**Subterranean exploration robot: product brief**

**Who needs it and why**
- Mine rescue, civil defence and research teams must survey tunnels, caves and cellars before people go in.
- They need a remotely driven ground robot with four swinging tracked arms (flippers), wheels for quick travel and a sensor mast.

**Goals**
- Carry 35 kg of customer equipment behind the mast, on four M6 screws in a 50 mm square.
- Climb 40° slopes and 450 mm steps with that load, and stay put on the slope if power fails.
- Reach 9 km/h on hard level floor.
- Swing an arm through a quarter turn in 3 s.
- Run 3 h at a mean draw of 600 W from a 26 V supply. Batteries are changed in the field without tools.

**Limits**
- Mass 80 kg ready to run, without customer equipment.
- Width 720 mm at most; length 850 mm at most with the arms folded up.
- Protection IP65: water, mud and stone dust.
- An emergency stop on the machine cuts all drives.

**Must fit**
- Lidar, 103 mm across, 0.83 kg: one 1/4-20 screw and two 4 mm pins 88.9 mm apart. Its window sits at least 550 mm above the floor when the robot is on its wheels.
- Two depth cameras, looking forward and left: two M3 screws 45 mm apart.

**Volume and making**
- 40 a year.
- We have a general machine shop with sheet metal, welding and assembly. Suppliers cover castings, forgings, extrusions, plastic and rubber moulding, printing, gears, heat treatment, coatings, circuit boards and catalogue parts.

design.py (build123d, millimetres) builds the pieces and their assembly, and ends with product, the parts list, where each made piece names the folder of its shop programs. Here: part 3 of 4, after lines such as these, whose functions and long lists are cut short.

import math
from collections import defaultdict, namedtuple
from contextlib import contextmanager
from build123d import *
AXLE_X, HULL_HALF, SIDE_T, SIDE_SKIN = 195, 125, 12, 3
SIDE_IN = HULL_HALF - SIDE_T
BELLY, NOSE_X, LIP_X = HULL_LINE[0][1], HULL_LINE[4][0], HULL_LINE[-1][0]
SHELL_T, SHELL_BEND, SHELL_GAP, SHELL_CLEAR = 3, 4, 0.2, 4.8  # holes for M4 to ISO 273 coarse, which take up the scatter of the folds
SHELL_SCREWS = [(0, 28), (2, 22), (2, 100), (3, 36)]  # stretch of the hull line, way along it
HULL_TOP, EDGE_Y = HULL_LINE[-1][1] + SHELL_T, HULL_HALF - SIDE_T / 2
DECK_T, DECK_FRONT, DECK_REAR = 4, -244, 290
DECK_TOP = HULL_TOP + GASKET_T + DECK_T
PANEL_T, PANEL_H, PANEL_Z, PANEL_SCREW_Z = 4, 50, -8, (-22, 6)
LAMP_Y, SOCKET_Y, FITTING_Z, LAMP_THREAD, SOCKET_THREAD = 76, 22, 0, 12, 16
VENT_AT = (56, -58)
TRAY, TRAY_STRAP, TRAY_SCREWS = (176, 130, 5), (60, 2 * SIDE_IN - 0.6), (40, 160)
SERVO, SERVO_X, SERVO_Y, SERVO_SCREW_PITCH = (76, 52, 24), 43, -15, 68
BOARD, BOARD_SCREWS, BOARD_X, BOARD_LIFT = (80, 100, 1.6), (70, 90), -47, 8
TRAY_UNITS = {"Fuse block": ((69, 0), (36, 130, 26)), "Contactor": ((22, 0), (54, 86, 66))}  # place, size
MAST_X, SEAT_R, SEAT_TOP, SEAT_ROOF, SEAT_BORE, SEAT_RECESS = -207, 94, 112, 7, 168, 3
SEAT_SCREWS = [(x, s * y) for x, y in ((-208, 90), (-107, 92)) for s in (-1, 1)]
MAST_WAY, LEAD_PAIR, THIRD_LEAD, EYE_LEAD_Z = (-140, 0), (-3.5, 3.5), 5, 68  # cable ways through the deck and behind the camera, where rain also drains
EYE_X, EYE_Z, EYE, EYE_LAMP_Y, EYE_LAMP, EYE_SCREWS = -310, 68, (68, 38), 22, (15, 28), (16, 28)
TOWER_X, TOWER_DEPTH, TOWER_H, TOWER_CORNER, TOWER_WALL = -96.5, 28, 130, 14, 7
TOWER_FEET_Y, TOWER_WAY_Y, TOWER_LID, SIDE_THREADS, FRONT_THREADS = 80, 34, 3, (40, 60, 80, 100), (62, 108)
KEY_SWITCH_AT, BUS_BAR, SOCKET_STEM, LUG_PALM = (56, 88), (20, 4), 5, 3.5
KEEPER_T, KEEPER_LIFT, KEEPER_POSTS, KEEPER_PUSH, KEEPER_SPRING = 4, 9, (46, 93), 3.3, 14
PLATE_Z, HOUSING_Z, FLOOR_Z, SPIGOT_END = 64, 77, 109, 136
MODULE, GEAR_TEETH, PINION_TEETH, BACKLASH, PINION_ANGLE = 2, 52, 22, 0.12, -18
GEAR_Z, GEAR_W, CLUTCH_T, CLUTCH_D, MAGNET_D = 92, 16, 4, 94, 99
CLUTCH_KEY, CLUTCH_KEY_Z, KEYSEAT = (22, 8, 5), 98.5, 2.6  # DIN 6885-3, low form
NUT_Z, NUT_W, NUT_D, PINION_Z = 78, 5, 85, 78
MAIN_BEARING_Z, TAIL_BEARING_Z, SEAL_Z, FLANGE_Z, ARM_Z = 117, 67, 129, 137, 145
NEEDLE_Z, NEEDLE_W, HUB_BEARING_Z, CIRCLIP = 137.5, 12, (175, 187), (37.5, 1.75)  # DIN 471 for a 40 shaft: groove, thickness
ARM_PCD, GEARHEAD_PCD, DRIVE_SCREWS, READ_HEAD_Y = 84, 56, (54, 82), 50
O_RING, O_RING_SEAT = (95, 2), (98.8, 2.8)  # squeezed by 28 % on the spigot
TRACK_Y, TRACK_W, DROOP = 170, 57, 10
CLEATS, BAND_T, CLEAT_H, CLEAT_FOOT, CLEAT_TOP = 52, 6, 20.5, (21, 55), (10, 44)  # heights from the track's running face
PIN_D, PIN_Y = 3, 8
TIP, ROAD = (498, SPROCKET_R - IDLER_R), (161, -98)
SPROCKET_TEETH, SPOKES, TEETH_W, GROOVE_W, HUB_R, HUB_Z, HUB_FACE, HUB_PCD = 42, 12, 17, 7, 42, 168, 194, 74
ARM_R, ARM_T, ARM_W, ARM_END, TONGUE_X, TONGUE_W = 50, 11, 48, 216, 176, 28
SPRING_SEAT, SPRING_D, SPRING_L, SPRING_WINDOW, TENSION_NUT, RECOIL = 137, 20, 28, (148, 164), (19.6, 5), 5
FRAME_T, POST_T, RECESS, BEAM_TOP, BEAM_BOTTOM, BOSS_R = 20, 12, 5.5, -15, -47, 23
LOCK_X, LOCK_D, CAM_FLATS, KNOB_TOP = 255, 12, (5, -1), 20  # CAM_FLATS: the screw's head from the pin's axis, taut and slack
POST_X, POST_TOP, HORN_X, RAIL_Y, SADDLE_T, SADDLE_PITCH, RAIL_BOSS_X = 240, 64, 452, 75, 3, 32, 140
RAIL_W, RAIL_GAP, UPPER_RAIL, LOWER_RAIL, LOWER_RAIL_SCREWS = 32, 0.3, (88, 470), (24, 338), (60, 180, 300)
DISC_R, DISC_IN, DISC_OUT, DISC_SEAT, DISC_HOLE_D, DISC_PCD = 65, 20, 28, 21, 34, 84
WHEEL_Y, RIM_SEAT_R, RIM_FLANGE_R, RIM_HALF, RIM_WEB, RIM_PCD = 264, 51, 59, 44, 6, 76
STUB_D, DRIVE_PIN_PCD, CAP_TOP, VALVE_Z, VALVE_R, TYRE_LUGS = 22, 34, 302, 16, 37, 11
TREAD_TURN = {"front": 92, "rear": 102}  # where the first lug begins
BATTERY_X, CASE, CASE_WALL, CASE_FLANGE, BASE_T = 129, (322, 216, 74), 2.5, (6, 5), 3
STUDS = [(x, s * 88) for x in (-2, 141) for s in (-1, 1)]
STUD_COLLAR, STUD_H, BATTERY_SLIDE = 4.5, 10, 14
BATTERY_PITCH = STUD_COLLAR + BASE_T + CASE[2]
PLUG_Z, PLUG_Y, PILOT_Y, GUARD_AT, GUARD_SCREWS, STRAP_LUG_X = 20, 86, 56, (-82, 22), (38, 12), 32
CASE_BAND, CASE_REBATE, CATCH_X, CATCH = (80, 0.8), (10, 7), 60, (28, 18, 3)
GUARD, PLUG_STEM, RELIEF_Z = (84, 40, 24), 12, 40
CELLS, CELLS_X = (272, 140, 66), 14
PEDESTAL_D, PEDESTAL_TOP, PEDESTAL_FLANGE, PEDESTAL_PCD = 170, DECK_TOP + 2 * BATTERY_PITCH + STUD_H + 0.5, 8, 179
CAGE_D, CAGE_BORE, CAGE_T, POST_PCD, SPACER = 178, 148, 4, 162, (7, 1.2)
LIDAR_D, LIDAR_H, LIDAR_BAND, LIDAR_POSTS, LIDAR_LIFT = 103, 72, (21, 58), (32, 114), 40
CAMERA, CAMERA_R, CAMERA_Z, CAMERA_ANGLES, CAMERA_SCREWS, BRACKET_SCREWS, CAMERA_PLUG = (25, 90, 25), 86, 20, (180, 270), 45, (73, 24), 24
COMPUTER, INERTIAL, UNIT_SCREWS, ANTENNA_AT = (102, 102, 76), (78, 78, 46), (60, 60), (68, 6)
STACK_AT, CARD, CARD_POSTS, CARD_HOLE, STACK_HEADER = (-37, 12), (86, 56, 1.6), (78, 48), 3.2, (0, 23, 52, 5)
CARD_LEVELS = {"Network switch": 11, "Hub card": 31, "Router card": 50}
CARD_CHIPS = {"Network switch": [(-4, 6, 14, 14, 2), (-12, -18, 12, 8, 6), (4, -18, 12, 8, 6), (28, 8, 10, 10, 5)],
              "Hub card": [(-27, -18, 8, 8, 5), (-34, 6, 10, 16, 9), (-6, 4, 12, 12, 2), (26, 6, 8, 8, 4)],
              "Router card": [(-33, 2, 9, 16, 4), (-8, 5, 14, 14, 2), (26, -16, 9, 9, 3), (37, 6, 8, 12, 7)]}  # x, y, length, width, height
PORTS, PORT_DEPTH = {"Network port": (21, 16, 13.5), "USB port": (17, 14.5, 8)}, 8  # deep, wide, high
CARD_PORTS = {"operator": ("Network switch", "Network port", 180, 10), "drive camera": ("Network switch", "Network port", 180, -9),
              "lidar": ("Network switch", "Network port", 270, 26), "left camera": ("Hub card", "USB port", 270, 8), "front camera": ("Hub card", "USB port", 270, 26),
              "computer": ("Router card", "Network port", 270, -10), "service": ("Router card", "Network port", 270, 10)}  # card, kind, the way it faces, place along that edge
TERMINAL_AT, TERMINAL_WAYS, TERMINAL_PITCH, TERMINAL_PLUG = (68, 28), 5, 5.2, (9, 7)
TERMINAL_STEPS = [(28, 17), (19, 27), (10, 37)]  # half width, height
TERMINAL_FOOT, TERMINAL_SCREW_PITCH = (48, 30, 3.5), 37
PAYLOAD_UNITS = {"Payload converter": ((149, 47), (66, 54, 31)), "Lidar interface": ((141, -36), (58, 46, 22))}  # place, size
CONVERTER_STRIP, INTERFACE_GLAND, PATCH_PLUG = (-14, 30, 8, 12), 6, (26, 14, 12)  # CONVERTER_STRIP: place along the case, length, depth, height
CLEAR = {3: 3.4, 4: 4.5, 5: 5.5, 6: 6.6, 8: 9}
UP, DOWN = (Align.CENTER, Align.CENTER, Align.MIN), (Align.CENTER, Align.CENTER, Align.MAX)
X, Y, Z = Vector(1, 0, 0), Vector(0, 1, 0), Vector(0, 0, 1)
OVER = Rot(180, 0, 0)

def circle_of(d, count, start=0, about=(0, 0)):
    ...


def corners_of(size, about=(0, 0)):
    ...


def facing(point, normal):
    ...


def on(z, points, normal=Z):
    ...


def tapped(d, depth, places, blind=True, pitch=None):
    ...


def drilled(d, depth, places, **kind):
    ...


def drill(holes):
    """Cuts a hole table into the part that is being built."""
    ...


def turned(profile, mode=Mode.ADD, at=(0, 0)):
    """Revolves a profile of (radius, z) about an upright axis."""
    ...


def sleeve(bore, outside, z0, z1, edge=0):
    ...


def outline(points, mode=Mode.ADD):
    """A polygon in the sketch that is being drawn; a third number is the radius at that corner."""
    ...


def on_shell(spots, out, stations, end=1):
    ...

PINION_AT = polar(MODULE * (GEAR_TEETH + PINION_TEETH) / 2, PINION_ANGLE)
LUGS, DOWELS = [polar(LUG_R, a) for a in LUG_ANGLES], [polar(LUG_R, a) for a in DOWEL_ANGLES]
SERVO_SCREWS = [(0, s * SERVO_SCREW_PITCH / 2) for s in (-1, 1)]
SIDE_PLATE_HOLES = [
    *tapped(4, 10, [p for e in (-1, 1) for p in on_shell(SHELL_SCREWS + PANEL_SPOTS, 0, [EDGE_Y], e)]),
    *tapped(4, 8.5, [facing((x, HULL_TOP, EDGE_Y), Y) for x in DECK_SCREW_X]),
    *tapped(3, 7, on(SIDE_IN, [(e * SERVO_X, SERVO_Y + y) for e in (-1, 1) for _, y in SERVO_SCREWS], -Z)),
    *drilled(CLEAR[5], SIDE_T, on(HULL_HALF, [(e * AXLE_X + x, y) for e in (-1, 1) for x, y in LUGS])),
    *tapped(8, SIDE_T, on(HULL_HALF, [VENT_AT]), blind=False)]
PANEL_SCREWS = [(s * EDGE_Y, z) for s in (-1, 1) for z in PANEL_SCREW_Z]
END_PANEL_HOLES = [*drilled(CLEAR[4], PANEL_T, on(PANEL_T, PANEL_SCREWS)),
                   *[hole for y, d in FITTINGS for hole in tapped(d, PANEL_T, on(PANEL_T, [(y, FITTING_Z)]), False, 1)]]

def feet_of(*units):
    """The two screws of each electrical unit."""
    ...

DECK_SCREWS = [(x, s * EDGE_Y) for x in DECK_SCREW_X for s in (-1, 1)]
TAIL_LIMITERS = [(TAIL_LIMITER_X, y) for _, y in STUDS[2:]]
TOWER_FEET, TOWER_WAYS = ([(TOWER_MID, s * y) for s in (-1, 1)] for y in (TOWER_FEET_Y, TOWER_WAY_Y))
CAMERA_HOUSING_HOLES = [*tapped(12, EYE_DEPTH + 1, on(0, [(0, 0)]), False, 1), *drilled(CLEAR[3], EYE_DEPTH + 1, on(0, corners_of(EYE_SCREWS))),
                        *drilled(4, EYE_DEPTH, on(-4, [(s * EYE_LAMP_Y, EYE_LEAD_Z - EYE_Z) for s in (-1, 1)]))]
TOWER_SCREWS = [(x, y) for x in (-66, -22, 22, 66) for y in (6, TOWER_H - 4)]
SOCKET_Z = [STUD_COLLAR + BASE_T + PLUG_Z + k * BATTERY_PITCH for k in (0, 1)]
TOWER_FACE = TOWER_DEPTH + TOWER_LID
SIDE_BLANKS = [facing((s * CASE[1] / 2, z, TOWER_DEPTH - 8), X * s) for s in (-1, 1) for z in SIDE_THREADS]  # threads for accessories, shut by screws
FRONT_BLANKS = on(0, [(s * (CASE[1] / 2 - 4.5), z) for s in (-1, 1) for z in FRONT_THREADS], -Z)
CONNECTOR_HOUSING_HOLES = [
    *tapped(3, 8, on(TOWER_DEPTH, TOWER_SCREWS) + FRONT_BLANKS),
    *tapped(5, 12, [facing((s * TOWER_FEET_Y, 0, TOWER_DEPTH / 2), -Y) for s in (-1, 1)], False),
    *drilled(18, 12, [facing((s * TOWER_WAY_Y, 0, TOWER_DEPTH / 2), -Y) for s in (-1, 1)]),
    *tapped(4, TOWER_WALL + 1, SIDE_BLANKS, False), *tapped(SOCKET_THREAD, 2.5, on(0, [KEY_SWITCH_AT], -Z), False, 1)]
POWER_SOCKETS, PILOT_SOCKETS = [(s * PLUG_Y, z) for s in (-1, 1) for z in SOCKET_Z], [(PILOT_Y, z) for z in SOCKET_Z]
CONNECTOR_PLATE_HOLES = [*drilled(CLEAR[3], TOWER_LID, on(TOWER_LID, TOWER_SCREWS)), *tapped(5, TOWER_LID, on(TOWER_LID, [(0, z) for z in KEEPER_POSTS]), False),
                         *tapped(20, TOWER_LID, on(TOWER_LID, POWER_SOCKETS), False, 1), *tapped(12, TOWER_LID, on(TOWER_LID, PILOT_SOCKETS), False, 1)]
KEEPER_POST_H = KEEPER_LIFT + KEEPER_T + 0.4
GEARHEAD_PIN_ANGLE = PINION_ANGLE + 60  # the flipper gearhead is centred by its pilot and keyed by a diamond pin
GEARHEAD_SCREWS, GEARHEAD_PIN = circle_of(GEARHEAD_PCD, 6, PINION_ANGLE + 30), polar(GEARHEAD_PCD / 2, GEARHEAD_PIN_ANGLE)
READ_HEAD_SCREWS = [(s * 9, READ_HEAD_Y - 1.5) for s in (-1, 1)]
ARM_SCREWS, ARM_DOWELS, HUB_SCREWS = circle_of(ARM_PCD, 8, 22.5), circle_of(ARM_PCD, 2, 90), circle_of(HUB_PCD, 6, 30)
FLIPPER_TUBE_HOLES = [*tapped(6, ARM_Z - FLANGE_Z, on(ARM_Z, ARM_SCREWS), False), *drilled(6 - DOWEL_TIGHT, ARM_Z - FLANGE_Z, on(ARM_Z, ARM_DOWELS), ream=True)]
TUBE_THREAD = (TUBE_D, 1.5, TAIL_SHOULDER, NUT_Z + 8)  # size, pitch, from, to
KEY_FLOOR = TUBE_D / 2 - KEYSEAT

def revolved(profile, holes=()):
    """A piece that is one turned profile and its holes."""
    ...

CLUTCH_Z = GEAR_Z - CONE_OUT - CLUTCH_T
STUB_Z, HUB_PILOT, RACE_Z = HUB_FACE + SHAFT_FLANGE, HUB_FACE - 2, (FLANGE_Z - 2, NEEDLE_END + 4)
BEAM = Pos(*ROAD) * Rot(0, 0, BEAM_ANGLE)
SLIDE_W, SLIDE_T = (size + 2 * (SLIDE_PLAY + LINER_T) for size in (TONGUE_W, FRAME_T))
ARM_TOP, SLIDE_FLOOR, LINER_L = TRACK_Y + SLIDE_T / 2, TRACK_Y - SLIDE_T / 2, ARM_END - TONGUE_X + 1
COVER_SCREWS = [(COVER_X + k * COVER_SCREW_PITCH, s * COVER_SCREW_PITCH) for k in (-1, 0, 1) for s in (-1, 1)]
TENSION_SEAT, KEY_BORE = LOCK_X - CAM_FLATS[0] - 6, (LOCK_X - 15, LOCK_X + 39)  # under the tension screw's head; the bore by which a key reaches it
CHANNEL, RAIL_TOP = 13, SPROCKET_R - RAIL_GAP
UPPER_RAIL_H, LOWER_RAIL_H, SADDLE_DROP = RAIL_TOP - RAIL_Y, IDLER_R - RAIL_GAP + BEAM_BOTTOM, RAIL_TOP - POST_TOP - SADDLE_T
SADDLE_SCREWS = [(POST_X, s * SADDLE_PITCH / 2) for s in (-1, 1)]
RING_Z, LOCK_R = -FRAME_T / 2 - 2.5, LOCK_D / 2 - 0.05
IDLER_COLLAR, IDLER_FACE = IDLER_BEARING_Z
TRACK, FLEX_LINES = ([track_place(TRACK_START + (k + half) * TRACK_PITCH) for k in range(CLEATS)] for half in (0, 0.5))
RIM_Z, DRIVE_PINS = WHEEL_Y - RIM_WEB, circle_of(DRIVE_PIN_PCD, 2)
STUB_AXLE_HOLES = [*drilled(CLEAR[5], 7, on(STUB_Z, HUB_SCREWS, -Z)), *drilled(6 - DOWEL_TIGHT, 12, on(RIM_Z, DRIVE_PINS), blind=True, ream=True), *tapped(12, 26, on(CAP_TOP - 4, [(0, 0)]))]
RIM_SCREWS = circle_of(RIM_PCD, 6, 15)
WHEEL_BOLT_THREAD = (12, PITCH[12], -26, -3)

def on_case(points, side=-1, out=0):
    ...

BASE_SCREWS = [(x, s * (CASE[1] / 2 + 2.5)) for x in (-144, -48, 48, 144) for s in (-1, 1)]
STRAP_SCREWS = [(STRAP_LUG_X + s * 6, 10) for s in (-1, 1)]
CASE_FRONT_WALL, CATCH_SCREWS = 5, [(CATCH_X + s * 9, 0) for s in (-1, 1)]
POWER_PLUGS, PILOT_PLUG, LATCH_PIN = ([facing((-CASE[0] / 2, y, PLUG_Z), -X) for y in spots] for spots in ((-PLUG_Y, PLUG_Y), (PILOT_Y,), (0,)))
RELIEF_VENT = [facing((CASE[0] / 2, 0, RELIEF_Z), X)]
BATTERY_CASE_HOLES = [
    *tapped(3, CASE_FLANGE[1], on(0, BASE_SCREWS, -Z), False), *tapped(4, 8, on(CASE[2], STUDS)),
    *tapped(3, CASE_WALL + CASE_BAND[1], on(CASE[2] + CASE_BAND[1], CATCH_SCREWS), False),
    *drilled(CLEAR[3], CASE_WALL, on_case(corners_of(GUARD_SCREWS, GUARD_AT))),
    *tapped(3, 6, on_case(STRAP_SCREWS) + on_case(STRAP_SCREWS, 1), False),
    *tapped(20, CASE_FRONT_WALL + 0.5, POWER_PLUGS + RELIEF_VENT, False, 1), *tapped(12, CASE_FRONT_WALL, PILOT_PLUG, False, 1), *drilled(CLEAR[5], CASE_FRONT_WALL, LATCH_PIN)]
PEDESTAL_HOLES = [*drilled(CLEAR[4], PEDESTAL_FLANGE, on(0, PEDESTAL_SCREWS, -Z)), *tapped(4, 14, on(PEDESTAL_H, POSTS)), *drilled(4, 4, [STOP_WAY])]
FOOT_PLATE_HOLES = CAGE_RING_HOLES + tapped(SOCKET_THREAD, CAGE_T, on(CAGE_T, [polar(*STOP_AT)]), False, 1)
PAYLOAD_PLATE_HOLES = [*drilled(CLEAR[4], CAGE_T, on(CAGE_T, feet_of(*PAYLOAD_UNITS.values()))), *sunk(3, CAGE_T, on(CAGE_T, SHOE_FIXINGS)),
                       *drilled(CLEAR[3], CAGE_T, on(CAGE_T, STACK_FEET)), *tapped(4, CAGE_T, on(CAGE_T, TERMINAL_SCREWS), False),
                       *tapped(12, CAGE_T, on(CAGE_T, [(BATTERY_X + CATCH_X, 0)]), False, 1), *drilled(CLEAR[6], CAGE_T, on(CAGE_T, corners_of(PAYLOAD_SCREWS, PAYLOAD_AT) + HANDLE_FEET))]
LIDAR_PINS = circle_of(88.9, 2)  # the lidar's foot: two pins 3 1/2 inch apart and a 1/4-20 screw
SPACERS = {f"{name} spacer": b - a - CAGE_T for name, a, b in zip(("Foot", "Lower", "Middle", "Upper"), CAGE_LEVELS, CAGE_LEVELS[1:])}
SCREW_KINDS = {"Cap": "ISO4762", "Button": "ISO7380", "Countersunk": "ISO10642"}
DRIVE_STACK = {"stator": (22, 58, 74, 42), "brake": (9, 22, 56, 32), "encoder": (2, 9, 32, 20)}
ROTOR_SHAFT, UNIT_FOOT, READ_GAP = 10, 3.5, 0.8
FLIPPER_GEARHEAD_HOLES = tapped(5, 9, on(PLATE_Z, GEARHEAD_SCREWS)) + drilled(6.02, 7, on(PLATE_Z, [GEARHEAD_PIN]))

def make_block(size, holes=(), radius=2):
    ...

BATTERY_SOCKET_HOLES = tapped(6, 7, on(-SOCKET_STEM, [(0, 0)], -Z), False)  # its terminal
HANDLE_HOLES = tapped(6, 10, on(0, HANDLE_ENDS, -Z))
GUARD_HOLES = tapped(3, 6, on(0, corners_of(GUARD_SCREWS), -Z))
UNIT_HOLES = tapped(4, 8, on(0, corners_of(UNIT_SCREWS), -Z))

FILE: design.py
LIDAR_HOLES = tapped(6.35, 7.2, on(0, [(0, 0)], -Z), pitch=1.27) + drilled(4.1, 5, on(0, LIDAR_PINS, -Z))  # 1/4-20 UNC
CAMERA_HOLES = tapped(3, 4, [facing((0, s * CAMERA_SCREWS / 2, 0), -X) for s in (-1, 1)])


def unit_holes(name):
    return tapped(4, 8, on(0, feet_of(((0, 0), PAYLOAD_UNITS[name][1])), -Z))


def make_payload_converter():
    length, width, height = size = PAYLOAD_UNITS["Payload converter"][1]
    along, *strip = CONVERTER_STRIP
    with BuildPart() as unit:
        add(make_block(size, unit_holes("Payload converter")))
        chamfer(unit.edges().group_by(Axis.Z)[-1], 1)
        with BuildSketch(Plane.XY.offset(height)):  # covers of its fuse and trimmer
            for x, cover in ((-12, 28), (22, 10)):
                with Locations((x, -12)):
                    RectangleRounded(cover, 12, 2)
        extrude(amount=4)
        with Locations((along, -(width + strip[1]) / 2)):
            Box(*strip, align=UP)
    return unit.part


def make_lidar_interface():
    length, width, height = size = PAYLOAD_UNITS["Lidar interface"][1]
    with BuildPart() as unit:
        add(make_block(size, unit_holes("Lidar interface"), 5))
        fillet(unit.edges().group_by(Axis.Z)[-1], 2)
        with BuildSketch(Plane.XY.offset(height - 4.5)):  # the lid's seam
            Rectangle(length + 2, width + 2)
            RectangleRounded(length - 1, width - 1, 4.5, mode=Mode.SUBTRACT)
        extrude(amount=0.6, mode=Mode.SUBTRACT)
        with Locations(facing((length / 2, 0, height / 2), X)):
            Cylinder(6, INTERFACE_GLAND, align=UP)
    return unit.part


def make_patch_plug():
    length, width, height = PATCH_PLUG
    with BuildPart() as plug:
        for way, share in ((0, 1), (0.6 * length, 1), (length, 0.6)):
            with BuildSketch(Plane.YZ.offset(-way)):
                RectangleRounded(share * width, share * height, 3)
        loft(ruled=True)
    return plug.part


def make_card(name):
    """One card of the network stack, with its chips and the header that reaches the card above."""
    above = [level - CARD_LEVELS[name] for level in CARD_LEVELS.values() if level > CARD_LEVELS[name]]
    with BuildPart() as card:
        add(make_block(CARD, drilled(CARD_HOLE, CARD[2], on(CARD[2], corners_of(CARD_POSTS))), 3))
        for x, y, *size in CARD_CHIPS[name] + [(*STACK_HEADER, pitch - CARD[2]) for pitch in above[:1]]:
            with Locations((x, y, CARD[2])):
                Box(*size, align=UP)
    return card.part


STACK_POST_HOLES = tapped(3, 6, on(0, [(0, 0)], -Z))


def make_stack_post():
    top = max(CARD_LEVELS.values()) + CARD[2]
    with BuildPart() as post:
        with BuildSketch():
            RegularPolygon(2.75, 6, major_radius=False)
        extrude(amount=top)
        for level in CARD_LEVELS.values():
            turned(sleeve(3, 8, level, level + CARD[2]), Mode.SUBTRACT)
        turned([(0, top), (2.8, top), (2.8, top + 2, 1), (0, top + 2)])
        drill(STACK_POST_HOLES)
    return post.part


def make_port(kind):
    """A shielded socket; its mouth looks along +x."""
    depth, width, height = PORTS[kind]
    with BuildPart() as port:
        Box(depth, width, height, align=(Align.MAX, Align.CENTER, Align.CENTER))
        Box(2 * PORT_DEPTH, width - 2.5, height - 2.5, mode=Mode.SUBTRACT)
    return port.part


def port_place(name):
    """The middle of a port's mouth, from the payload plate's top."""
    card, kind, angle, along = CARD_PORTS[name]
    edge = CARD[0 if angle == 180 else 1] / 2 + 1
    return Pos(*STACK_AT, CARD_LEVELS[card] + CARD[2] + PORTS[kind][2] / 2) * Rot(0, 0, angle) * Pos(edge, along)


def make_terminal_block():
    with BuildPart() as block:
        add(make_block(TERMINAL_FOOT, drilled(CLEAR[4], TERMINAL_FOOT[2], on(TERMINAL_FOOT[2], circle_of(TERMINAL_SCREW_PITCH, 2)))))
        with BuildSketch(Plane.YZ):
            floors = [TERMINAL_FOOT[2], *(top for _, top in TERMINAL_STEPS)]
            edge = [corner for (half, top), floor in zip(TERMINAL_STEPS, floors) for corner in ((half, floor), (half, top - 3), (half - 3, top))]
            outline(edge + [(-y, z) for y, z in reversed(edge)])
        extrude(amount=TERMINAL_WAYS * TERMINAL_PITCH / 2, both=True)
        for half, top in TERMINAL_STEPS[:-1]:  # wells of the clamping screws
            with Locations((0, 0, top)), GridLocations(TERMINAL_PITCH, 2 * half - 12, TERMINAL_WAYS, 2):
                Cylinder(1.8, 6, mode=Mode.SUBTRACT)
    return block.part


def make_terminal_plug():
    width, height = TERMINAL_PLUG
    with BuildPart() as plug:
        Box(TERMINAL_WAYS * TERMINAL_PITCH, width, height, align=UP)
        with Locations((0, 0, height)), GridLocations(TERMINAL_PITCH, 0, TERMINAL_WAYS, 1):
            Box(3.4, 4, 3, mode=Mode.SUBTRACT)
    return plug.part


def make_computer():
    with BuildPart() as unit:
        add(make_block(COMPUTER, UNIT_HOLES, 5))
        with Locations(Plane.XZ.offset(COMPUTER[1] / 2)):
            with Locations((0, 16), (0, 56)):
                Cylinder(3, 4)
            with Locations((0, 66), (32, 66)):
                Box(16, 4, 4, mode=Mode.SUBTRACT)
    return unit.part


def make_lidar():
    r, (low, high) = LIDAR_D / 2, LIDAR_BAND
    return revolved([(0, 0), (r, 0, 1), (r, low), (r - 5, low), (r - 5, high), (r, high), (r, LIDAR_H, 2.5), (0, LIDAR_H)], LIDAR_HOLES)


def make_depth_camera():
    depth, width, height = CAMERA
    with BuildPart() as camera:
        with BuildSketch(Plane.YZ):
            RectangleRounded(width, height, 11)
        extrude(amount=depth)
        add(make_camera_glass(), mode=Mode.SUBTRACT)
        drill(CAMERA_HOLES)
    return camera.part


def make_camera_glass():
    depth, width, height = CAMERA
    with BuildPart() as glass:
        with BuildSketch(Plane.YZ.offset(depth)):
            SlotOverall(width - 6, height - 6)
            with Locations((-30, 0), (-10, 0), (20, 0), (33, 0)):
                Circle(3, mode=Mode.SUBTRACT)
        extrude(amount=-2)
    return glass.part


def make_camera_plug():
    return revolved([(0, 0), (5.5, 0), (5.5, 12), (3, CAMERA_PLUG), (0, CAMERA_PLUG)])


def make_antenna():
    return revolved([(0, -4), (3, -4), (3, 0), (5, 0), (5, 30), (4, 34), (2.5, 132, 1), (0, 132)])


# ---------------------------------------------------------------- pieces
HULL_GREY, OLIVE, BRONZE, NICKEL, BLACK = "#4b4e52 paint", "#93937f anodised", "#77756a anodised", "#6e6a64 nickel", "#1d1e20 paint"
HARD_ALLOY, ALLOY, SHEET_ALLOY, CAST_ALLOY = "aluminium 7075-T6", "aluminium 6061-T6", "aluminium 5052-H32", "aluminium A356"
MADE = [
    (ALLOY, HULL_GREY, ["Side plate", "Camera housing"]),
    (CAST_ALLOY, HULL_GREY, ["Arm seat"]),
    (SHEET_ALLOY, HULL_GREY, ["Hull shell"]),
    (ALLOY, "#3c3e42 paint", ["End panel"]),
    (ALLOY, "#3c3e42 anodised", ["Hub cap"]),
    (CAST_ALLOY, "#3c3e42 anodised", ["Rim half"]),
    (ALLOY, NICKEL, ["Deck", "Hatch", "Connector housing", "Connector plate", "Battery base"]),
    (CAST_ALLOY, NICKEL, ["Battery case"]),
    (ALLOY, "aluminium", ["Tray", "Hub spacer", "Rail saddle", "Strap lug", *SPACERS]),
    (HARD_ALLOY, "aluminium", ["Corner housing", "Motor plate", "Stub axle", "Idler hub"]),
    (HARD_ALLOY, OLIVE, ["Flipper arm", "Flipper frame"]),
    (HARD_ALLOY, BRONZE, ["Idler disc", "Sprocket"]),
    (ALLOY, "#8d949c anodised", ["Slide cover"]),
    (ALLOY, "#b3201c anodised", ["Battery keeper"]),
    (ALLOY, "#5e6369 paint", ["Pedestal"]),
    (ALLOY, "#1d1e20 anodised", ["Foot plate", "Payload plate", "Payload shoe", "Cage floor", "Cage ring", "Cage roof", "Lidar plate", "Camera bracket"]),
    ("alloy steel 42CrMo4", "blackened steel", ["Clutch nut", "Clutch spacer"]),
    ("alloy steel 42CrMo4", "nickel", ["Flipper tube"]),
    ("case-hardening steel 16MnCr5", "nickel", ["Drive shaft"]),
    ("alloy steel 42CrMo4", "#2c2d30 zinc flake", ["Wheel bolt", "Lock pin"]),
    ("case-hardening steel 16MnCr5", "#55565a phosphate", ["Flipper gear", "Pinion"]),
    ("wear steel 450 HB", "steel", ["Clutch plate"]),
    ("phosphor bronze", "bronze", ["Clutch cone"]),
    ("stainless steel 303", "stainless steel", ["Idler axle", "Battery stud", "Latch pin", "Keeper post"]),
    ("stainless steel 304", "stainless steel", ["Battery catch", "Tension nut"]),
    ("stainless steel 420", "stainless steel", ["Track pin"]),
    ("copper", "tin", ["Bus bar"]),
    ("acetal (POM)", "black plastic", ["Upper rail", "Lower rail"]),
    ("rubber NR", "#3a3b3c rubber", ["Track", "Idler tyre"]),
    ("foam", "black foam", ["Deck gasket", "Hatch gasket"]),
    ("foam", "grey foam", ["Cell pad"]),
    ("FR4", "green plastic", ["Controller board"])]
PIECES = {name: {"folder": name.lower().replace(" ", "_"), "material": material, "finish": finish} for material, finish, names in MADE for name in names}


def threads_of(holes):
    return [{"male": False, "d": h.d, "pitch": h.pitch, "from": h.place.position, "to": (h.place * Pos(0, 0, -h.depth)).position} for h in holes if h.pitch]


def thread(d, pitch, z0, z1, male=True):
    return [{"male": male, "d": d, "pitch": pitch, "from": (0, 0, z0), "to": (0, 0, z1)}]


def bought(name, material, finish, grams, threads=()):
    return {"bought": name, "material": material, "finish": finish, "grams": grams, "threads": list(threads)}

PLANNED_THREADS = {
    "Side plate": threads_of(SIDE_PLATE_HOLES), "End panel": threads_of(END_PANEL_HOLES), "Camera housing": threads_of(CAMERA_HOUSING_HOLES),
    "Connector plate": threads_of(CONNECTOR_PLATE_HOLES), "Battery case": threads_of(BATTERY_CASE_HOLES), "Stub axle": threads_of(STUB_AXLE_HOLES),
    "Flipper tube": threads_of(FLIPPER_TUBE_HOLES) + thread(*TUBE_THREAD), "Clutch nut": thread(*TUBE_THREAD[:2], NUT_Z, NUT_Z + NUT_W, False),
    "Connector housing": threads_of(CONNECTOR_HOUSING_HOLES), "Foot plate": threads_of(FOOT_PLATE_HOLES), "Payload plate": threads_of(PAYLOAD_PLATE_HOLES),
    "Pedestal": threads_of(PEDESTAL_HOLES), "Wheel bolt": thread(*WHEEL_BOLT_THREAD)}
for piece_name, planned in PLANNED_THREADS.items():
    PIECES[piece_name]["threads"] = planned

DRIVE_UNIT = "brushless motor 24 V 500 W 5750 rpm with 60 mm planetary gearbox 32:1 (40 N m, 64 peak), 1.5 N m brake and encoder"
FLIPPER_UNIT = "brushless motor 24 V 160 W 2500 rpm with strain wave gearbox size 20 160:1 (64 N m, 120 peak, 191 shock), 0.8 N m brake and encoder"
LIDAR_UNIT, CAMERA_UNIT = "16-beam lidar 12 V 8 W", "stereo depth camera USB 5 V 3 W with its lead"
STACK_UNIT = "open-frame network stack 12 V 5 W: Ethernet switch card with powered camera port, USB hub card and router card"
TERMINAL_UNIT, INTERFACE_UNIT = "fused terminal block 32 V 10 A, five ways, with plug and mounting flanges", "lidar interface box 12 V with its Ethernet lead"
PLUNGER_UNIT = "spring-loaded indexing plunger M12 x 1, pin 6, stroke 6"
PIECES |= {
    "Drive gearhead": bought(DRIVE_UNIT, "steel", "steel", 620), "Drive carrier": bought(DRIVE_UNIT, "steel", "steel", 280),
    "Drive stator": bought(DRIVE_UNIT, "steel", BLACK, 450), "Drive rotor": bought(DRIVE_UNIT, "steel", "steel", 250),
    "Drive brake": bought(DRIVE_UNIT, "steel", "zinc steel", 175), "Drive encoder": bought(DRIVE_UNIT, "ABS", "black plastic", 15),
    "Flipper gearhead": bought(FLIPPER_UNIT, "steel", "steel", 600, threads_of(FLIPPER_GEARHEAD_HOLES)), "Flipper carrier": bought(FLIPPER_UNIT, "steel", "steel", 380),
    "Flipper stator": bought(FLIPPER_UNIT, "steel", BLACK, 400), "Flipper rotor": bought(FLIPPER_UNIT, "steel", "steel", 210),
    "Flipper brake": bought(FLIPPER_UNIT, "steel", "zinc steel", 130), "Flipper encoder": bought(FLIPPER_UNIT, "ABS", "black plastic", 15),
    **{f"{ring} ring {size}": bought(f"sealed {steel} ball bearing {size}-2RS", steel, "steel", grams)
       for size, steel, *rings in (("6201", "stainless steel", 12, 24), ("61908", "steel", 45, 67), ("61813", "steel", 50, 76), ("61814", "steel", 55, 82))
       for ring, grams in zip(("Inner", "Outer"), rings)},
    "Needle bearing": bought("drawn cup needle roller bearing HK 2512", "steel", "steel", 21),
    "Circlip": bought("circlip DIN 471 40 x 1.75", "spring steel", "blackened steel", 6) | {"flexible": True},
    "Tube seal": bought("shaft seal 75 x 90 x 7", "rubber NBR", "black rubber", 22),
    "Shaft seal": bought("shaft seal 45 x 55 x 6", "rubber NBR", "black rubber", 8),
    "Pinion bush": bought("PTFE-lined flanged bush ISO 3547 18 x 20 x 12", "steel", "bronze", 7),
    "Disc spring": bought("disc spring 93 x 70.6 x 2.15, free height 5.3, 8.2 kN at 2.8", "spring steel", "blackened steel", 49),
    "Magnet ring": bought("encoder magnet ring 94 x 99 x 4", "steel", "blackened steel", 20),
    "Read head": bought("potted absolute magnetic encoder read head 5 V", "ABS", "black plastic", 5),
    "Clutch key": bought("parallel key DIN 6885-3 B 8 x 5 x 22", "steel C45", "steel", 7),
    "Edge liner": bought("PTFE-lined bronze bearing strip 41 x 20 x 1", "phosphor bronze", "bronze", 6),
    "Side liner": bought("PTFE-lined bronze bearing strip 41 x 28 x 1", "phosphor bronze", "bronze", 9),
    "Housing dowel": {"bought": "ISO2338 4x16"}, "Dowel": {"bought": "ISO2338 6x18"}, "Drive pin": {"bought": "ISO2338 6x22"},
    "Diamond pin": bought("diamond locating pin 6 m6 x 18, hardened, relieved over 6", "steel", "steel", 4),
    "Lidar pin": {"bought": "ISO2338 4x8"}, "Lock nut": {"bought": "ISO10511 M4"}, "Lug nut": {"bought": "ISO7040 M6"}, "Tie rod": {"bought": "ROD M4x190"},
    "Axle screw": bought("button head screw M5 x 12 with captive washer 17 x 2 and locking patch", "stainless steel 304", "stainless steel", 6, thread(5, 0.8, 0, -10)),
    "Keeper screw": bought("button head screw M5 x 20 with captive washer 17 x 2 and locking patch", "stainless steel 304", "stainless steel", 7, thread(5, 0.8, 0, -18)),
    "Keeper spring": bought("compression spring 8 x 0.8, 6 active coils, free length 22, 1.6 N/mm", "stainless steel 304", "stainless steel", 0.7),  # 13 N as fitted
    "Plunger body": bought(PLUNGER_UNIT, "stainless steel 304", "stainless steel", 16, thread(12, 1, 0, -CAGE_T)), "Plunger pin": bought(PLUNGER_UNIT, "stainless steel 304", "black plastic", 11),
    "Lidar screw": bought("button head screw 1/4-20 x 1/2 with captive washer 14 x 2", "stainless steel 304", "stainless steel", 6, thread(6.35, 1.27, 0, -10.7)),
    "Payload handle": bought("bow handle 112 between centres, 50 high, M6 threads", "aluminium", BLACK, 70, threads_of(HANDLE_HOLES)),
    "Track spring": bought("die spring ISO 10243 red 20 x 32, free length 32, 168 N/mm", "spring steel", "#b3201c paint", 30),  # 670 N as fitted
    "Track cord": bought("endless woven aramid cord ply 51 x 1, 1579 round, dipped for bonding to rubber", "fabric", "black fabric", 75),
    "Lock ring": bought("split ring 30 x 1.6", "stainless steel 304", "stainless steel", 2),
    "Tyre": bought("tyre 4.00-4, chevron lugs, with inner tube", "rubber NR", "#3a3b3c rubber", 1300),
    "Rim tape": bought("rim tape for a 4 inch split rim, 48 x 1.5", "rubber EPDM", "black rubber", 27),
    "Valve": bought("bent valve TR87 of the inner tube", "rubber EPDM", "black rubber", 10),
    "Servo drive": bought("two-channel brushless servo drive 24 V 50 A + 15 A, CAN in and out, with brake outputs", "aluminium", BLACK, 160),
    "Fuse block": bought("power distribution block 32 V 300 A with four 70 A fuses, 20 A fuse and diode, 7.5 A and 3 A fuses", "PA6", "black plastic", 220),
    "Contactor": bought("sealed contactor 24 V coil 2 W, 300 A", "PA6", "black plastic", 380),
    "Board standoff": bought("standoff M3 x 8 male-female", "brass", "brass", 2, thread(3, 0.5, 0, -4) + thread(3, 0.5, BOARD_LIFT, BOARD_LIFT - 6, False)),
    "Lidar post": bought("standoff M4 x 40 male-female", "aluminium", "aluminium", 5, thread(4, 0.7, 0, -6) + thread(4, 0.7, LIDAR_LIFT, LIDAR_LIFT - 8, False)),
    "Vent": bought("pressure equalising vent M8", "stainless steel 304", "stainless steel", 14, thread(8, 1.25, 0, -10)),
    "Lamp": bought("LED lamp 24 V 3 W, M12 x 1 stem", "aluminium", "white plastic", 20, thread(LAMP_THREAD, 1, 0, -8)),
    "Panel socket": bought("sealed panel socket, M16 x 1 stem", "brass", "nickel", 20, thread(SOCKET_THREAD, 1, 0, -8)),
    "Charge socket": bought("sealed keyed two-pole charging socket 30 A with cap, M16 x 1 stem", "brass", "nickel", 30, thread(SOCKET_THREAD, 1, 0, -8)),
    "Main switch": bought("sealed two-pole key switch 32 V 1 A, M16 x 1 stem", "brass", "nickel", 35, thread(SOCKET_THREAD, 1, 0, -16)),
    "Stop button": bought("latching emergency stop button 24 V 2 A, M16 x 1 stem", "PA6", "red plastic", 35, thread(SOCKET_THREAD, 1, 0, -8)),
    "Drive camera": bought("sealed colour camera, 24 V 1 W over Ethernet, with two lamp outputs, M12 x 1 stem", "aluminium", BLACK, 20, thread(12, 1, 0, -8)),
    "Camera lamp": bought("LED module 24 V 2 W, 15 x 28", "PC", "white plastic", 4),
    "Grommet": bought("split sealing grommet for an 18 hole and three leads", "rubber EPDM", "black rubber", 2),
    "Long grommet": bought("split sealing grommet for an 18 hole and a 14 mm lead", "rubber EPDM", "black rubber", 3),
    "Lead grommet": bought("cable sleeve grommet 4 x 2.4 x 20", "silicone", "black rubber", 0.2),
    "O-ring": {"bought": "ORING {}x{}".format(*O_RING)},
    "Sealing washer": bought("bonded sealing washer 5.7 x 9 x 1", "stainless steel 304", "stainless steel", 0.3),
    "Limiter": bought("spacer ring 6 x 4.3 x 2", "stainless steel 304", "stainless steel", 0.2),
    "Seam seal": bought("silicone sealant", "silicone", "grey rubber", 0.2),
    "Battery socket": bought("insulated single-pole blind-mate power socket 150 A, floating by 1 mm, M20 x 1", "brass", "nickel", 40,
                             thread(20, 1, 0, -SOCKET_STEM) + threads_of(BATTERY_SOCKET_HOLES)),
    "Battery plug": bought("insulated single-pole power plug 150 A, M20 x 1", "brass", "nickel", 45, thread(20, 1, 0, -PLUG_STEM)),
    "Pilot socket": bought("two-pole blind-mate signal socket, floating by 1 mm, M12 x 1", "brass", "nickel", 12, thread(12, 1, 0, -SOCKET_STEM)),
    "Pilot plug": bought("two-pole signal plug, last to make and first to break, M12 x 1", "brass", "nickel", 12, thread(12, 1, 0, -PLUG_STEM)),
    "Cable lug": bought("tubular cable lug 70 mm2, M6", "copper", "tin", 36),
    "Relief vent": bought("battery pressure relief vent, opens at 0.15 bar, M20 x 1", "PA6", "black plastic", 6, thread(20, 1, 0, -CASE_FRONT_WALL)),
    "Cell block": bought("lithium-ion cell block 7S 26 V 40 Ah, 160 A, with cell taps and thermistor", "ABS", "blue plastic", 4100),
    "Battery guard": bought("battery protection module 7S 150 A with fuse, enable input and precharge, for parallel packs", "aluminium", BLACK, 140, threads_of(GUARD_HOLES)),
    "Computer": bought("mini computer 19 V 40 W", "aluminium", "#2a2b2f paint", 700, threads_of(UNIT_HOLES)),
    "Inertial unit": bought("inertial sensor and radio unit USB 5 V 4 W", "aluminium", "#2a2b2f paint", 250, threads_of(UNIT_HOLES)),
    **{card: bought(STACK_UNIT, "FR4", "#26332d plastic", 40) for card in CARD_LEVELS}, "Radio card": bought(STACK_UNIT, "FR4", "#4f8f68 plastic", 3),
    "Network port": bought(STACK_UNIT, "brass", "nickel", 5), "USB port": bought(STACK_UNIT, "brass", "nickel", 2),
    "Card capacitor": bought(STACK_UNIT, "aluminium", "aluminium", 0.4), "Stack post": bought(STACK_UNIT, "brass", "nickel", 10, threads_of(STACK_POST_HOLES)),
    "Terminal block": bought(TERMINAL_UNIT, "PA6", "#808a8e plastic", 55), "Terminal plug": bought(TERMINAL_UNIT, "PA6", "#8fd060 plastic", 5),
    "Payload converter": bought("DC converter 24 V to 12 V and 19 V, 120 W", "aluminium", "#2a2b2f paint", 220, threads_of(unit_holes("Payload converter"))),
    "Lidar interface": bought(INTERFACE_UNIT, "ABS", "black plastic", 60, threads_of(unit_holes("Lidar interface"))), "Patch plug": bought(INTERFACE_UNIT, "PVC", "blue plastic", 4),
    "Lidar": bought(LIDAR_UNIT, "aluminium", "#d9dcdf paint", 790, threads_of(LIDAR_HOLES)), "Lidar window": bought(LIDAR_UNIT, "PC", "#101c30 plastic", 40),
    "Depth camera": bought(CAMERA_UNIT, "aluminium", "#d9dcdf paint", 66, threads_of(CAMERA_HOLES)), "Camera glass": bought(CAMERA_UNIT, "glass", "black plastic", 6),
    "Camera plug": bought(CAMERA_UNIT, "PVC", "black plastic", 4),
    "Antenna": bought("whip antenna 2.4 GHz, M6 foot", "ABS", "white plastic", 12, thread(6, 1, 0, -4))}

# ---------------------------------------------------------------- places, bodies and order of assembly
AXLE_Z = -min((Rot(0, 0, -DROOP) * p * Pos(s * CLEAT_TOP[0] / 2, CLEAT_H)).position.Y for p in TRACK for s in (-1, 1))
HULL = Pos(0, 0, AXLE_Z)
MAST = HULL * Pos(MAST_X, 0)
SIDES = {"left": HULL * Rot(90, 0, 0), "right": HULL * Rot(0, 0, 180) * Rot(90, 0, 0)}
CORNERS = {"front left": ("left", -1), "rear left": ("left", 1), "front right": ("right", 1), "rear right": ("right", -1)}
TAILWARD = Plane.YZ.location
PLACES, BODIES, JOINS, ORDER, AT_CORNER = defaultdict(list), defaultdict(list, hull=[]), [], [[]], defaultdict(dict)


def way_of(place, local=Z):
    return (place * Pos(local)).position - place.position


def axle_of(corner):
    side, end = CORNERS[corner]
    return SIDES[side] * Pos(end * AXLE_X, 0)


def arm_of(corner):
    return axle_of(corner) * Rot(0, 0, -DROOP if CORNERS[corner][1] > 0 else 180 + DROOP)


def blade_of(corner):
    """The flipper's middle plane, the right way up."""
    return arm_of(corner) * Pos(0, 0, TRACK_Y) * (Pos() if CORNERS[corner][1] > 0 else OVER)


def outboard(corner):
    """Turns a place in the flipper's middle plane so that its z points away from the hull."""
    return Pos() if CORNERS[corner][1] > 0 else OVER


def new_copy(piece, place, body="hull"):
    PLACES[piece].append(place)
    BODIES[body].append(f"{piece}-{len(PLACES[piece])}")
    return BODIES[body][-1]


def step(names, way, travel=150):
    """The next step of assembly; way is where the copies come from, or the words for another way in."""
    how = way if isinstance(way, dict) else {"from": way, "travel": travel}
    ORDER[-1].append({"put": names, **(how if ORDER[-1] else {})})
    return names


def put(piece, place, way=Z, body="hull", join=None, travel=150):
    name, = step([new_copy(piece, place, body)], way, travel)
    if join:
        JOINS.append([name, *join])
    return name


def fasten(piece, frame, places, body="hull", travel=40):
    """Copies that each go in along their own axis; those that are parallel share a step."""
    batches = defaultdict(list)
    for place in places:
        batches[tuple(round(v, 5) for v in way_of(frame * place))].append(new_copy(piece, frame * place, body))
    return [name for way, names in batches.items() for name in step(names, way, travel)]


def screw(kind, d, length):
    piece = f"{kind} screw M{d}x{length}"
    PIECES[piece] = {"bought": f"{SCREW_KINDS[kind]} M{d}x{length}", "finish": "stainless steel"}
    return piece


def screws(kind, d, length, frame, places, body="hull"):
    fasten(screw(kind, d, length), frame, places, body, length + 15)


def bearing(size, place, way, inner, outer):
    """Both rings in one step; inner and outer name their bodies."""
    return step([new_copy(f"Inner ring {size}", place, inner), new_copy(f"Outer ring {size}", place, outer)], way)


def bedded(copy, *others):
    JOINS.extend([copy, other, "glue"] for other in others)


@contextmanager
def aside(name, way=Z, travel=300):
    """What is built on the bench and then fitted as one."""
    ORDER.append([])
    yield
    steps = ORDER.pop()
    ORDER[-1].append({"group": name, "steps": steps})
    step([f"@{name}"], way, travel)


def gearmotor(kind, place, output, output_body, rotor_body, way):
    names = {part: new_copy(f"{kind} {part}", place) for part in ("gearhead", "stator", "brake", "encoder")}
    names |= {"carrier": new_copy(f"{kind} carrier", output, output_body), "rotor": new_copy(f"{kind} rotor", place, rotor_body)}
    step(list(names.values()), way)
    return names


def build_corner_drive(corner):
    axle, arm, own = axle_of(corner), arm_of(corner), AT_CORNER[corner]
    out, flipper, wheel = way_of(axle), f"{corner} flipper", f"{corner} wheel"
    housing = put("Corner housing", axle)
    _, main_outer = bearing("61814", axle * Pos(0, 0, MAIN_BEARING_Z), -out, flipper, "hull")
    JOINS.append([main_outer, housing, "press"])  # its inner ring slides on the tube, and the clutch nut clamps it
    put("Tube seal", axle * Pos(0, 0, SEAL_Z), out, join=(housing, "press"))
    put("Pinion bush", axle * Pos(*PINION_AT, FLOOR_Z), -out, join=(housing, "press"))
    with aside(f"{corner} tube", out):
        tube = own["tube"] = put("Flipper tube", arm, body=flipper)
        put("Needle bearing", arm * Pos(0, 0, NEEDLE_Z), -out, flipper, (tube, "press"))
    put("Clutch spacer", arm, -out, flipper)
    for turn in (0, 180):
        key = arm * Rot(0, 0, turn) * Pos(KEY_FLOOR, 0, CLUTCH_KEY_Z) * Rot(0, 90, 0)
        put("Clutch key", key, {"path": [way_of(key) * 5, -out * 80]}, flipper, (tube, "press"))
    put("Clutch cone", arm * Pos(0, 0, GEAR_Z + GEAR_W) * OVER, -out, flipper)
    own["gear"] = put("Flipper gear", axle * Rot(0, 0, PINION_ANGLE), -out, flipper)
    put("Clutch cone", arm * Pos(0, 0, GEAR_Z), -out, flipper)
    plate = put("Clutch plate", arm * Pos(0, 0, CLUTCH_Z), -out, flipper)
    put("Magnet ring", arm * Pos(0, 0, CLUTCH_Z), -out, flipper, (plate, "glue"))
    put("Disc spring", arm * Pos(0, 0, NUT_Z + NUT_W), -out, flipper)
    put("Clutch nut", arm, -out, flipper)
    JOINS.extend([pin, housing, "press"] for pin in fasten("Housing dowel", axle, on(HOUSING_Z + 7, DOWELS, -Z)))
    with aside(f"{corner} motor plate", -out):  # it comes off with the tail bearing, which lays the clutch nut open
        cover = put("Motor plate", axle)
        _, tail_outer = bearing("61813", axle * Pos(0, 0, TAIL_BEARING_Z), out, flipper, "hull")
        ear = axle * Pos(*PINION_AT)
        JOINS.append([tail_outer, cover, "press"])
        put("Diamond pin", ear * Pos(*GEARHEAD_PIN, HOUSING_Z - 1) * Rot(0, 0, GEARHEAD_PIN_ANGLE) * OVER, -out, join=(cover, "press"))
        meshed = ear * Rot(0, 0, PINION_ANGLE + 180 / PINION_TEETH)
        own["lift"] = gearmotor("Flipper", ear, meshed, f"{corner} pinion", f"{corner} flipper rotor", -out)
        screws("Countersunk", 5, 20, ear, on(HOUSING_Z, GEARHEAD_SCREWS))
        put("Read head", axle * Pos(0, 0, HOUSING_Z), out)
        screws("Button", 3, 8, axle, on(HOUSING_Z + 3, READ_HEAD_SCREWS))
        own["pinion"] = put("Pinion", meshed, out, f"{corner} pinion")
    screws("Cap", 5, 20, axle, on(PLATE_Z, LUGS, -Z))
    own["drive"] = gearmotor("Drive", axle, arm, wheel, f"{corner} drive rotor", -out)
    screws("Cap", 5, 16, axle, on(DRIVE_STACK["stator"][1], corners_of(DRIVE_SCREWS), -Z))


def build_side(side):
    frame = SIDES[side]
    put("Side plate", frame)
    for corner, (own_side, end) in CORNERS.items():
        if own_side == side:
            put("O-ring", axle_of(corner) * Pos(0, 0, SIDE_IN + O_RING_SEAT[1] / 2), -way_of(frame))
            with aside(f"{corner} corner drive", -way_of(frame)):
                build_corner_drive(corner)
            fasten("Sealing washer", axle_of(corner), on(HULL_HALF, LUGS))
            screws("Cap", 5, 20, axle_of(corner), on(HULL_HALF + 1, LUGS))
            servo = frame * Pos(end * SERVO_X, SERVO_Y, SIDE_IN) * OVER
            put("Servo drive", servo, way_of(servo))
            screws("Button", 3, 8, servo, on(3, SERVO_SCREWS))
    fasten("Vent", frame, on(HULL_HALF, [VENT_AT]))


def build_hull():
    for side, frame in SIDES.items():
        with aside(f"{side} side", way_of(frame)):
            build_side(side)
        if side == "left":
            for shell in SIDES.values():
                put("Hull shell", shell, Y, travel=400)
            put("Tray", HULL * Pos(0, 0, BELLY), Y, travel=400)
        for end in (-1, 1):
            screws("Button", 4, 10, frame, on_shell(SHELL_SCREWS, SHELL_T, [EDGE_Y], end))
    screws("Button", 4, 8, HULL, on(BELLY - SHELL_T, corners_of(TRAY_SCREWS), -Z))
    tray = HULL * Pos(0, 0, BELLY + TRAY[2])
    for name, (at, _) in TRAY_UNITS.items():
        put(name, tray * Pos(*at))
    screws("Button", 4, 8, tray, on(UNIT_FOOT, feet_of(*TRAY_UNITS.values())))
    fasten("Board standoff", tray, on(0, corners_of(BOARD_SCREWS, (BOARD_X, 0))), travel=150)
    put("Controller board", tray * Pos(BOARD_X, 0, BOARD_LIFT))
    screws("Button", 3, 6, tray, on(BOARD_LIFT + BOARD[2], corners_of(BOARD_SCREWS, (BOARD_X, 0))))
    for turn, fittings in ((180, ("Panel socket", "Panel socket")), (0, ("Charge socket", "Stop button"))):
        panel = HULL * Rot(0, 0, turn) * Pos(NOSE_X + SHELL_T, 0) * TAILWARD
        put("End panel", panel, way_of(panel))
        screws("Button", 4, 16, panel, on(PANEL_T, PANEL_SCREWS))
        fasten("Lamp", panel, on(PANEL_T, [(-LAMP_Y, FITTING_Z), (LAMP_Y, FITTING_Z)]))
        for fitting, y in zip(fittings, (-SOCKET_Y, SOCKET_Y)):
            fasten(fitting, panel, on(PANEL_T, [(y, FITTING_Z)]))
    for number, frame in enumerate(SIDES.values(), 1):
        for turn in (0, 180):
            put("Seam seal", frame * Pos(0, 0, EDGE_Y) * Rot(0, turn, 0), {"in_place": "poured"}, join=(f"Side plate-{number}", "glue"))
    for shell, panel in (("Hull shell-1", "End panel-2"), ("Hull shell-2", "End panel-1")):
        bedded(shell, "Side plate-1", "Side plate-2", "Tray-1", panel)
    put("Deck gasket", HULL * Pos(0, 0, HULL_TOP))
    fasten("Limiter", HULL, on(HULL_TOP, DECK_SCREWS + TAIL_LIMITERS))


TOWER = HULL * Pos(TOWER_X, 0, DECK_TOP) * TAILWARD
BUS = TOWER * Pos(0, sum(SOCKET_Z) / 2, TOWER_FACE - SOCKET_STEM - BUS_BAR[1])
KEEPER = TOWER * Pos(0, 0, TOWER_FACE + KEEPER_LIFT)
KEEPER_FOOT = (KEEPER * Pos(0, 0, KEEPER_T / 2)).position
PLUNGER = HULL * Pos(BATTERY_X + CATCH_X, 0, PEDESTAL_TOP + CAGE_T)
PACKS = {name: HULL * Pos(BATTERY_X, 0, DECK_TOP + STUD_COLLAR + BASE_T + k * BATTERY_PITCH) for k, name in enumerate(("lower battery", "upper battery"))}


def build_connector_plate():
    """Wired on the bench; its two main leads are fed down through the deck as it goes on."""
    put("Connector plate", TOWER * Pos(0, 0, TOWER_DEPTH))
    fasten("Battery socket", TOWER, on(TOWER_FACE, POWER_SOCKETS))
    fasten("Pilot socket", TOWER, on(TOWER_FACE, PILOT_SOCKETS))
    for pole, bar in (("minus", BUS), ("plus", BUS * Rot(0, 0, 180))):
        with aside(f"{pole} bar", -X):
            put("Bus bar", bar)
            screws("Countersunk", 6, 16, bar, on(BUS_BAR[1], [(TOWER_WAY_Y, 0)]))
            lug = Pos((bar * Pos(TOWER_WAY_Y, 0)).position) * TAILWARD
            put("Cable lug", lug, -X)
            put("Lug nut", lug * Pos(0, 0, -LUG_PALM) * OVER, -X)
    screws("Button", 6, 10, TOWER, on(TOWER_FACE - SOCKET_STEM - BUS_BAR[1], POWER_SOCKETS, -Z))
    fasten("Keeper post", TOWER, on(TOWER_FACE, [(0, z) for z in KEEPER_POSTS]))


def build_deck():
    under = DECK_TOP - DECK_T
    deck = put("Deck", HULL * Pos(0, 0, under))
    put("Grommet", HULL * Pos(*MAST_WAY, under), -Z, join=(deck, "press"))
    put("Arm seat", HULL)
    tower = put("Connector housing", TOWER)
    screws("Countersunk", 5, 16, HULL, on(under, SEAT_SCREWS + TOWER_FEET, -Z))
    for way in TOWER_WAYS:
        put("Long grommet", HULL * Pos(*way, under), -Z, join=(deck, "press"))
    screws("Button", 4, 8, TOWER, SIDE_BLANKS)
    screws("Button", 3, 6, TOWER, FRONT_BLANKS)
    fasten("Main switch", TOWER, on(0, [KEY_SWITCH_AT], -Z), travel=25)
    with aside("connector plate", X):
        build_connector_plate()
    bedded(tower, deck, "Connector plate-1")
    screws("Button", 3, 8, TOWER, on(TOWER_FACE, TOWER_SCREWS))
    with aside("keeper", X, 40):
        put("Battery keeper", KEEPER, body="keeper")
        put("Keeper spring", Pos(KEEPER_FOOT), -Z)
    fasten("Keeper screw", TOWER, on(TOWER_FACE + KEEPER_POST_H, [(0, z) for z in KEEPER_POSTS]))
    eye = HULL * Pos(EYE_X, 0, EYE_Z) * Rot(0, 0, 180) * TAILWARD
    housing = put("Camera housing", eye, -X)
    screws("Button", 3, 16, eye, on(0, corners_of(EYE_SCREWS)))
    put("Drive camera", eye, -X)
    for side in (-1, 1):
        put("Lead grommet", eye * Pos(side * EYE_LAMP_Y, EYE_LEAD_Z - EYE_Z, -4), -X, join=(housing, "press"))
        put("Camera lamp", eye * Pos(side * EYE_LAMP_Y, 0, -4), -X, join=(housing, "glue"))
    studs = HULL * Pos(BATTERY_X, 0, DECK_TOP)
    fasten("Battery stud", studs, on(0, STUDS))
    screws("Countersunk", 4, 20, studs, on(STUD_H, STUDS))
    fasten("Lock nut", studs, on(-DECK_T, STUDS, -Z))


IDLERS = {"tip idler": TIP, "road wheel": ROAD}


def build_discs(corner, side):
    """The discs of both idlers on one side of the frame."""
    for name, centre in IDLERS.items():
        half, body = blade_of(corner) * Pos(*centre) * outboard(corner) * (OVER if side == "inner" else Pos()), f"{corner} {name}"
        with aside(f"{body} {side} disc", way_of(half), 150):
            disc = put("Idler disc", half, body=body)
            AT_CORNER[corner][name] = put("Idler tyre", half * Pos(0, 0, (DISC_IN + DISC_OUT) / 2), way_of(half), body, (disc, "glue"))
        put("Axle screw", half * Pos(0, 0, DISC_SEAT), way_of(half), body)


def build_frame(corner):
    blade, own, sliding = blade_of(corner), AT_CORNER[corner], f"{corner} frame"
    up = way_of(blade, Y)
    frame = own["frame"] = put("Flipper frame", blade, body=sliding)
    lower = blade * BEAM * Pos(0, BEAM_BOTTOM - LOWER_RAIL_H) * Rot(90, 0, 0)
    put("Lower rail", lower, way_of(lower), sliding)
    screws("Countersunk", 4, 16, lower, on(-CHANNEL, [(s, 0) for s in LOWER_RAIL_SCREWS]), sliding)
    upper = blade * Pos(0, RAIL_TOP) * Rot(-90, 0, 0)
    with aside(f"{corner} upper rail", up):
        put("Upper rail", upper, body=sliding)
        put("Rail saddle", upper * Pos(POST_X, 0, -SADDLE_DROP - SADDLE_T), -up, sliding)
        screws("Button", 4, 12, upper, on(-SADDLE_DROP - SADDLE_T, SADDLE_SCREWS, -Z), sliding)
    screws("Countersunk", 4, 30, upper, on(-CHANNEL, [(POST_X, 0)]), sliding)
    screws("Countersunk", 4, 16, upper, on(-CHANNEL, [(HORN_X, 0)]), sliding)
    for name, centre in IDLERS.items():
        middle, body = blade * Pos(*centre), f"{corner} {name}"
        hub = put("Idler hub", middle, way_of(middle), sliding, (frame, "press"))
        _, first = bearing("6201", middle * Pos(0, 0, IDLER_COLLAR), way_of(middle), body, sliding)
        put("Idler axle", middle, -way_of(middle), body)
        _, second = bearing("6201", middle * OVER * Pos(0, 0, IDLER_COLLAR), -way_of(middle), body, sliding)
        JOINS.extend([outer, hub, "press"] for outer in (first, second))  # the discs clamp the inner rings
    build_discs(corner, "inner")


def build_track(corner):
    """Laid round the slackened frame, with its cord moulded in; the cross pins are pressed in from outside."""
    blade, flipper = blade_of(corner), f"{corner} flipper"
    cord = put("Track cord", blade, {"in_place": "wound"}, flipper)
    track = AT_CORNER[corner]["track"] = put("Track", blade, {"in_place": "wound"}, flipper, (cord, "overmould"))
    heads_out = Pos(0, PIN_Y) * outboard(corner)
    JOINS.extend([pin, track, "press"] for pin in fasten("Track pin", blade, [place * heads_out for place in TRACK], flipper, TRACK_W + 10))

def build_flipper(corner):
    arm, blade, own = arm_of(corner), blade_of(corner), AT_CORNER[corner]
    out, flipper, frame, wheel = way_of(arm), f"{corner} flipper", f"{corner} frame", f"{corner} wheel"
    JOINS.extend([pin, own["tube"], "press"] for pin in fasten("Dowel", arm, on(FLANGE_Z + 0.5, ARM_DOWELS), flipper, 80))
    slide = arm * Pos(ARM_END - LINER_L / 2, 0, TRACK_Y)
    with aside(f"{corner} arm", out):
        guide = own["arm"] = put("Flipper arm", arm, body=flipper)
        for piece, turn, size in (("Side liner", 0, SLIDE_T), ("Edge liner", 90, SLIDE_W), ("Edge liner", -90, SLIDE_W)):
            put(piece, slide * Rot(turn, 0, 0) * Pos(0, 0, -size / 2), out, flipper, (guide, "glue"))
    screws("Cap", 6, 18, arm, on(ARM_Z + ARM_T, ARM_SCREWS), flipper)
    with aside(f"{corner} sprocket", out):
        sprocket = own["sprocket"] = put("Sprocket", arm, body=wheel)
        _, outer = bearing("61908", arm * Pos(0, 0, HUB_BEARING_Z[0]), out, flipper, wheel)
        JOINS.append([outer, sprocket, "press"])  # with retaining compound: the load goes round this ring, and the fit eases as the hub warms
        put("Shaft seal", arm * Pos(0, 0, HUB_Z + 6) * OVER, -out, wheel, (sprocket, "press"))
    put("Circlip", arm * Pos(0, 0, HUB_BEARING_Z[1]), out, flipper, (own["tube"], "snap"))
    put("Hub spacer", arm, out, wheel)
    put("Drive shaft", arm, out, wheel)
    # Spring, nut, screw and cam push the frame out with 670 N. On its liners it slides at 270 N with the robot standing on the tips.
    own["spring"] = put("Track spring", blade * facing((SPRING_SEAT, 0, 0), X), way_of(arm, X), flipper)
    put("Tension nut", blade * Pos(SPRING_SEAT + SPRING_L, 0) * Rot(0, 90, 0), way_of(arm, X), frame)
    with aside(f"{corner} frame", out):
        build_frame(corner)
    with aside(f"{corner} slide cover", out):
        cover = put("Slide cover", arm * Pos(0, 0, ARM_TOP), body=flipper)
        put("Side liner", slide * OVER * Pos(0, 0, -SLIDE_T / 2), -out, flipper, (cover, "glue"))
    screws("Button", 4, 10, arm, on(ARM_TOP + 3, COVER_SCREWS), flipper)
    put(screw("Cap", 6, 90), blade * facing((TENSION_SEAT, 0, 0), X), {"path": [way_of(blade, X) * 145, out * 60]}, frame)
    lock = arm * Pos(LOCK_X, 0, TRACK_Y)
    pin = put("Lock pin", lock, out, frame)
    put("Lock ring", Pos(way_of(blade, Y) * -13.7) * lock * Pos(0, 0, RING_Z), {"in_place": "opened"}, frame, (pin, "linked"))
    build_track(corner)
    build_discs(corner, "outer")  # they shut the track's horns in; the cam is then turned taut, and the screw is set through it


def build_wheel(corner):
    arm, wheel = arm_of(corner), f"{corner} wheel"
    out, centre = way_of(arm), arm * Pos(0, 0, WHEEL_Y)
    stub = put("Stub axle", arm, out, wheel)
    screws("Cap", 5, 20, arm, on(STUB_Z + 7, HUB_SCREWS), wheel)
    JOINS.extend([pin, stub, "press"] for pin in fasten("Drive pin", arm, on(RIM_Z - 11, DRIVE_PINS), wheel, 80))
    with aside(f"{corner} tyre and rim", out):
        put("Rim half", centre * OVER, body=wheel)
        with aside(f"{corner} tyre", out, 150):
            AT_CORNER[corner]["tyre"] = put("Tyre", Pos(centre.position) * Rot(90, 0, TREAD_TURN[corner.split()[0]]), body=wheel)
            put("Rim tape", centre, out, wheel)
        rim = put("Rim half", centre, out, wheel)
        screws("Cap", 4, 12, centre, on(RIM_WEB, RIM_SCREWS), wheel)
        # The valve is one with the inner tube, is fed out through the rim's hole and is held there by the air
        put("Valve", centre, {"path": [way_of(arm, Y) * -8, out * 80]}, wheel, (rim, "press"))
    put("Hub cap", arm, out, wheel)
    put("Wheel bolt", arm * Pos(0, 0, CAP_TOP), out, wheel)


def build_battery(case):
    shell = put("Battery case", case)
    for piece, places in (("Battery plug", POWER_PLUGS), ("Pilot plug", PILOT_PLUG), ("Latch pin", LATCH_PIN), ("Relief vent", RELIEF_VENT)):
        fasten(piece, case, places)
    screws("Cap", 5, 16, case, [facing((CASE_FRONT_WALL - CASE[0] / 2, 0, PLUG_Z), X)])
    put("Battery guard", case * Pos(GUARD_AT[0], CASE_WALL - CASE[1] / 2, GUARD_AT[1]) * Rot(-90, 0, 0), -Z)
    screws("Button", 3, 8, case, on_case(corners_of(GUARD_SCREWS, GUARD_AT)))
    put("Cell pad", case * Pos(CELLS_X, 0, CASE[2] - CASE_WALL - 8), -Z, join=(shell, "glue"))
    cells = put("Cell block", case * Pos(CELLS_X, 0), -Z)
    base = put("Battery base", case * Pos(0, 0, -BASE_T), -Z, join=(cells, "glue"))  # heat-conducting adhesive
    bedded(base, shell)
    screws("Button", 3, 8, case, on(-BASE_T, BASE_SCREWS, -Z))
    for side, turn in ((-1, 0), (1, 180)):
        put("Strap lug", case * Pos(STRAP_LUG_X, side * CASE[1] / 2) * Rot(0, 0, turn) * Rot(90, 0, 0), Y * side)
        screws("Button", 3, 8, case, on_case(STRAP_SCREWS, side, 3))
    fasten("Battery stud", case, on(CASE[2], STUDS))
    screws("Countersunk", 4, 16, case, on(CASE[2] + STUD_H, STUDS))
    band = case * Pos(0, 0, CASE[2] + CASE_BAND[1])
    put("Battery catch", band)
    screws("Countersunk", 3, 6, band, on(CATCH[2], CATCH_SCREWS))
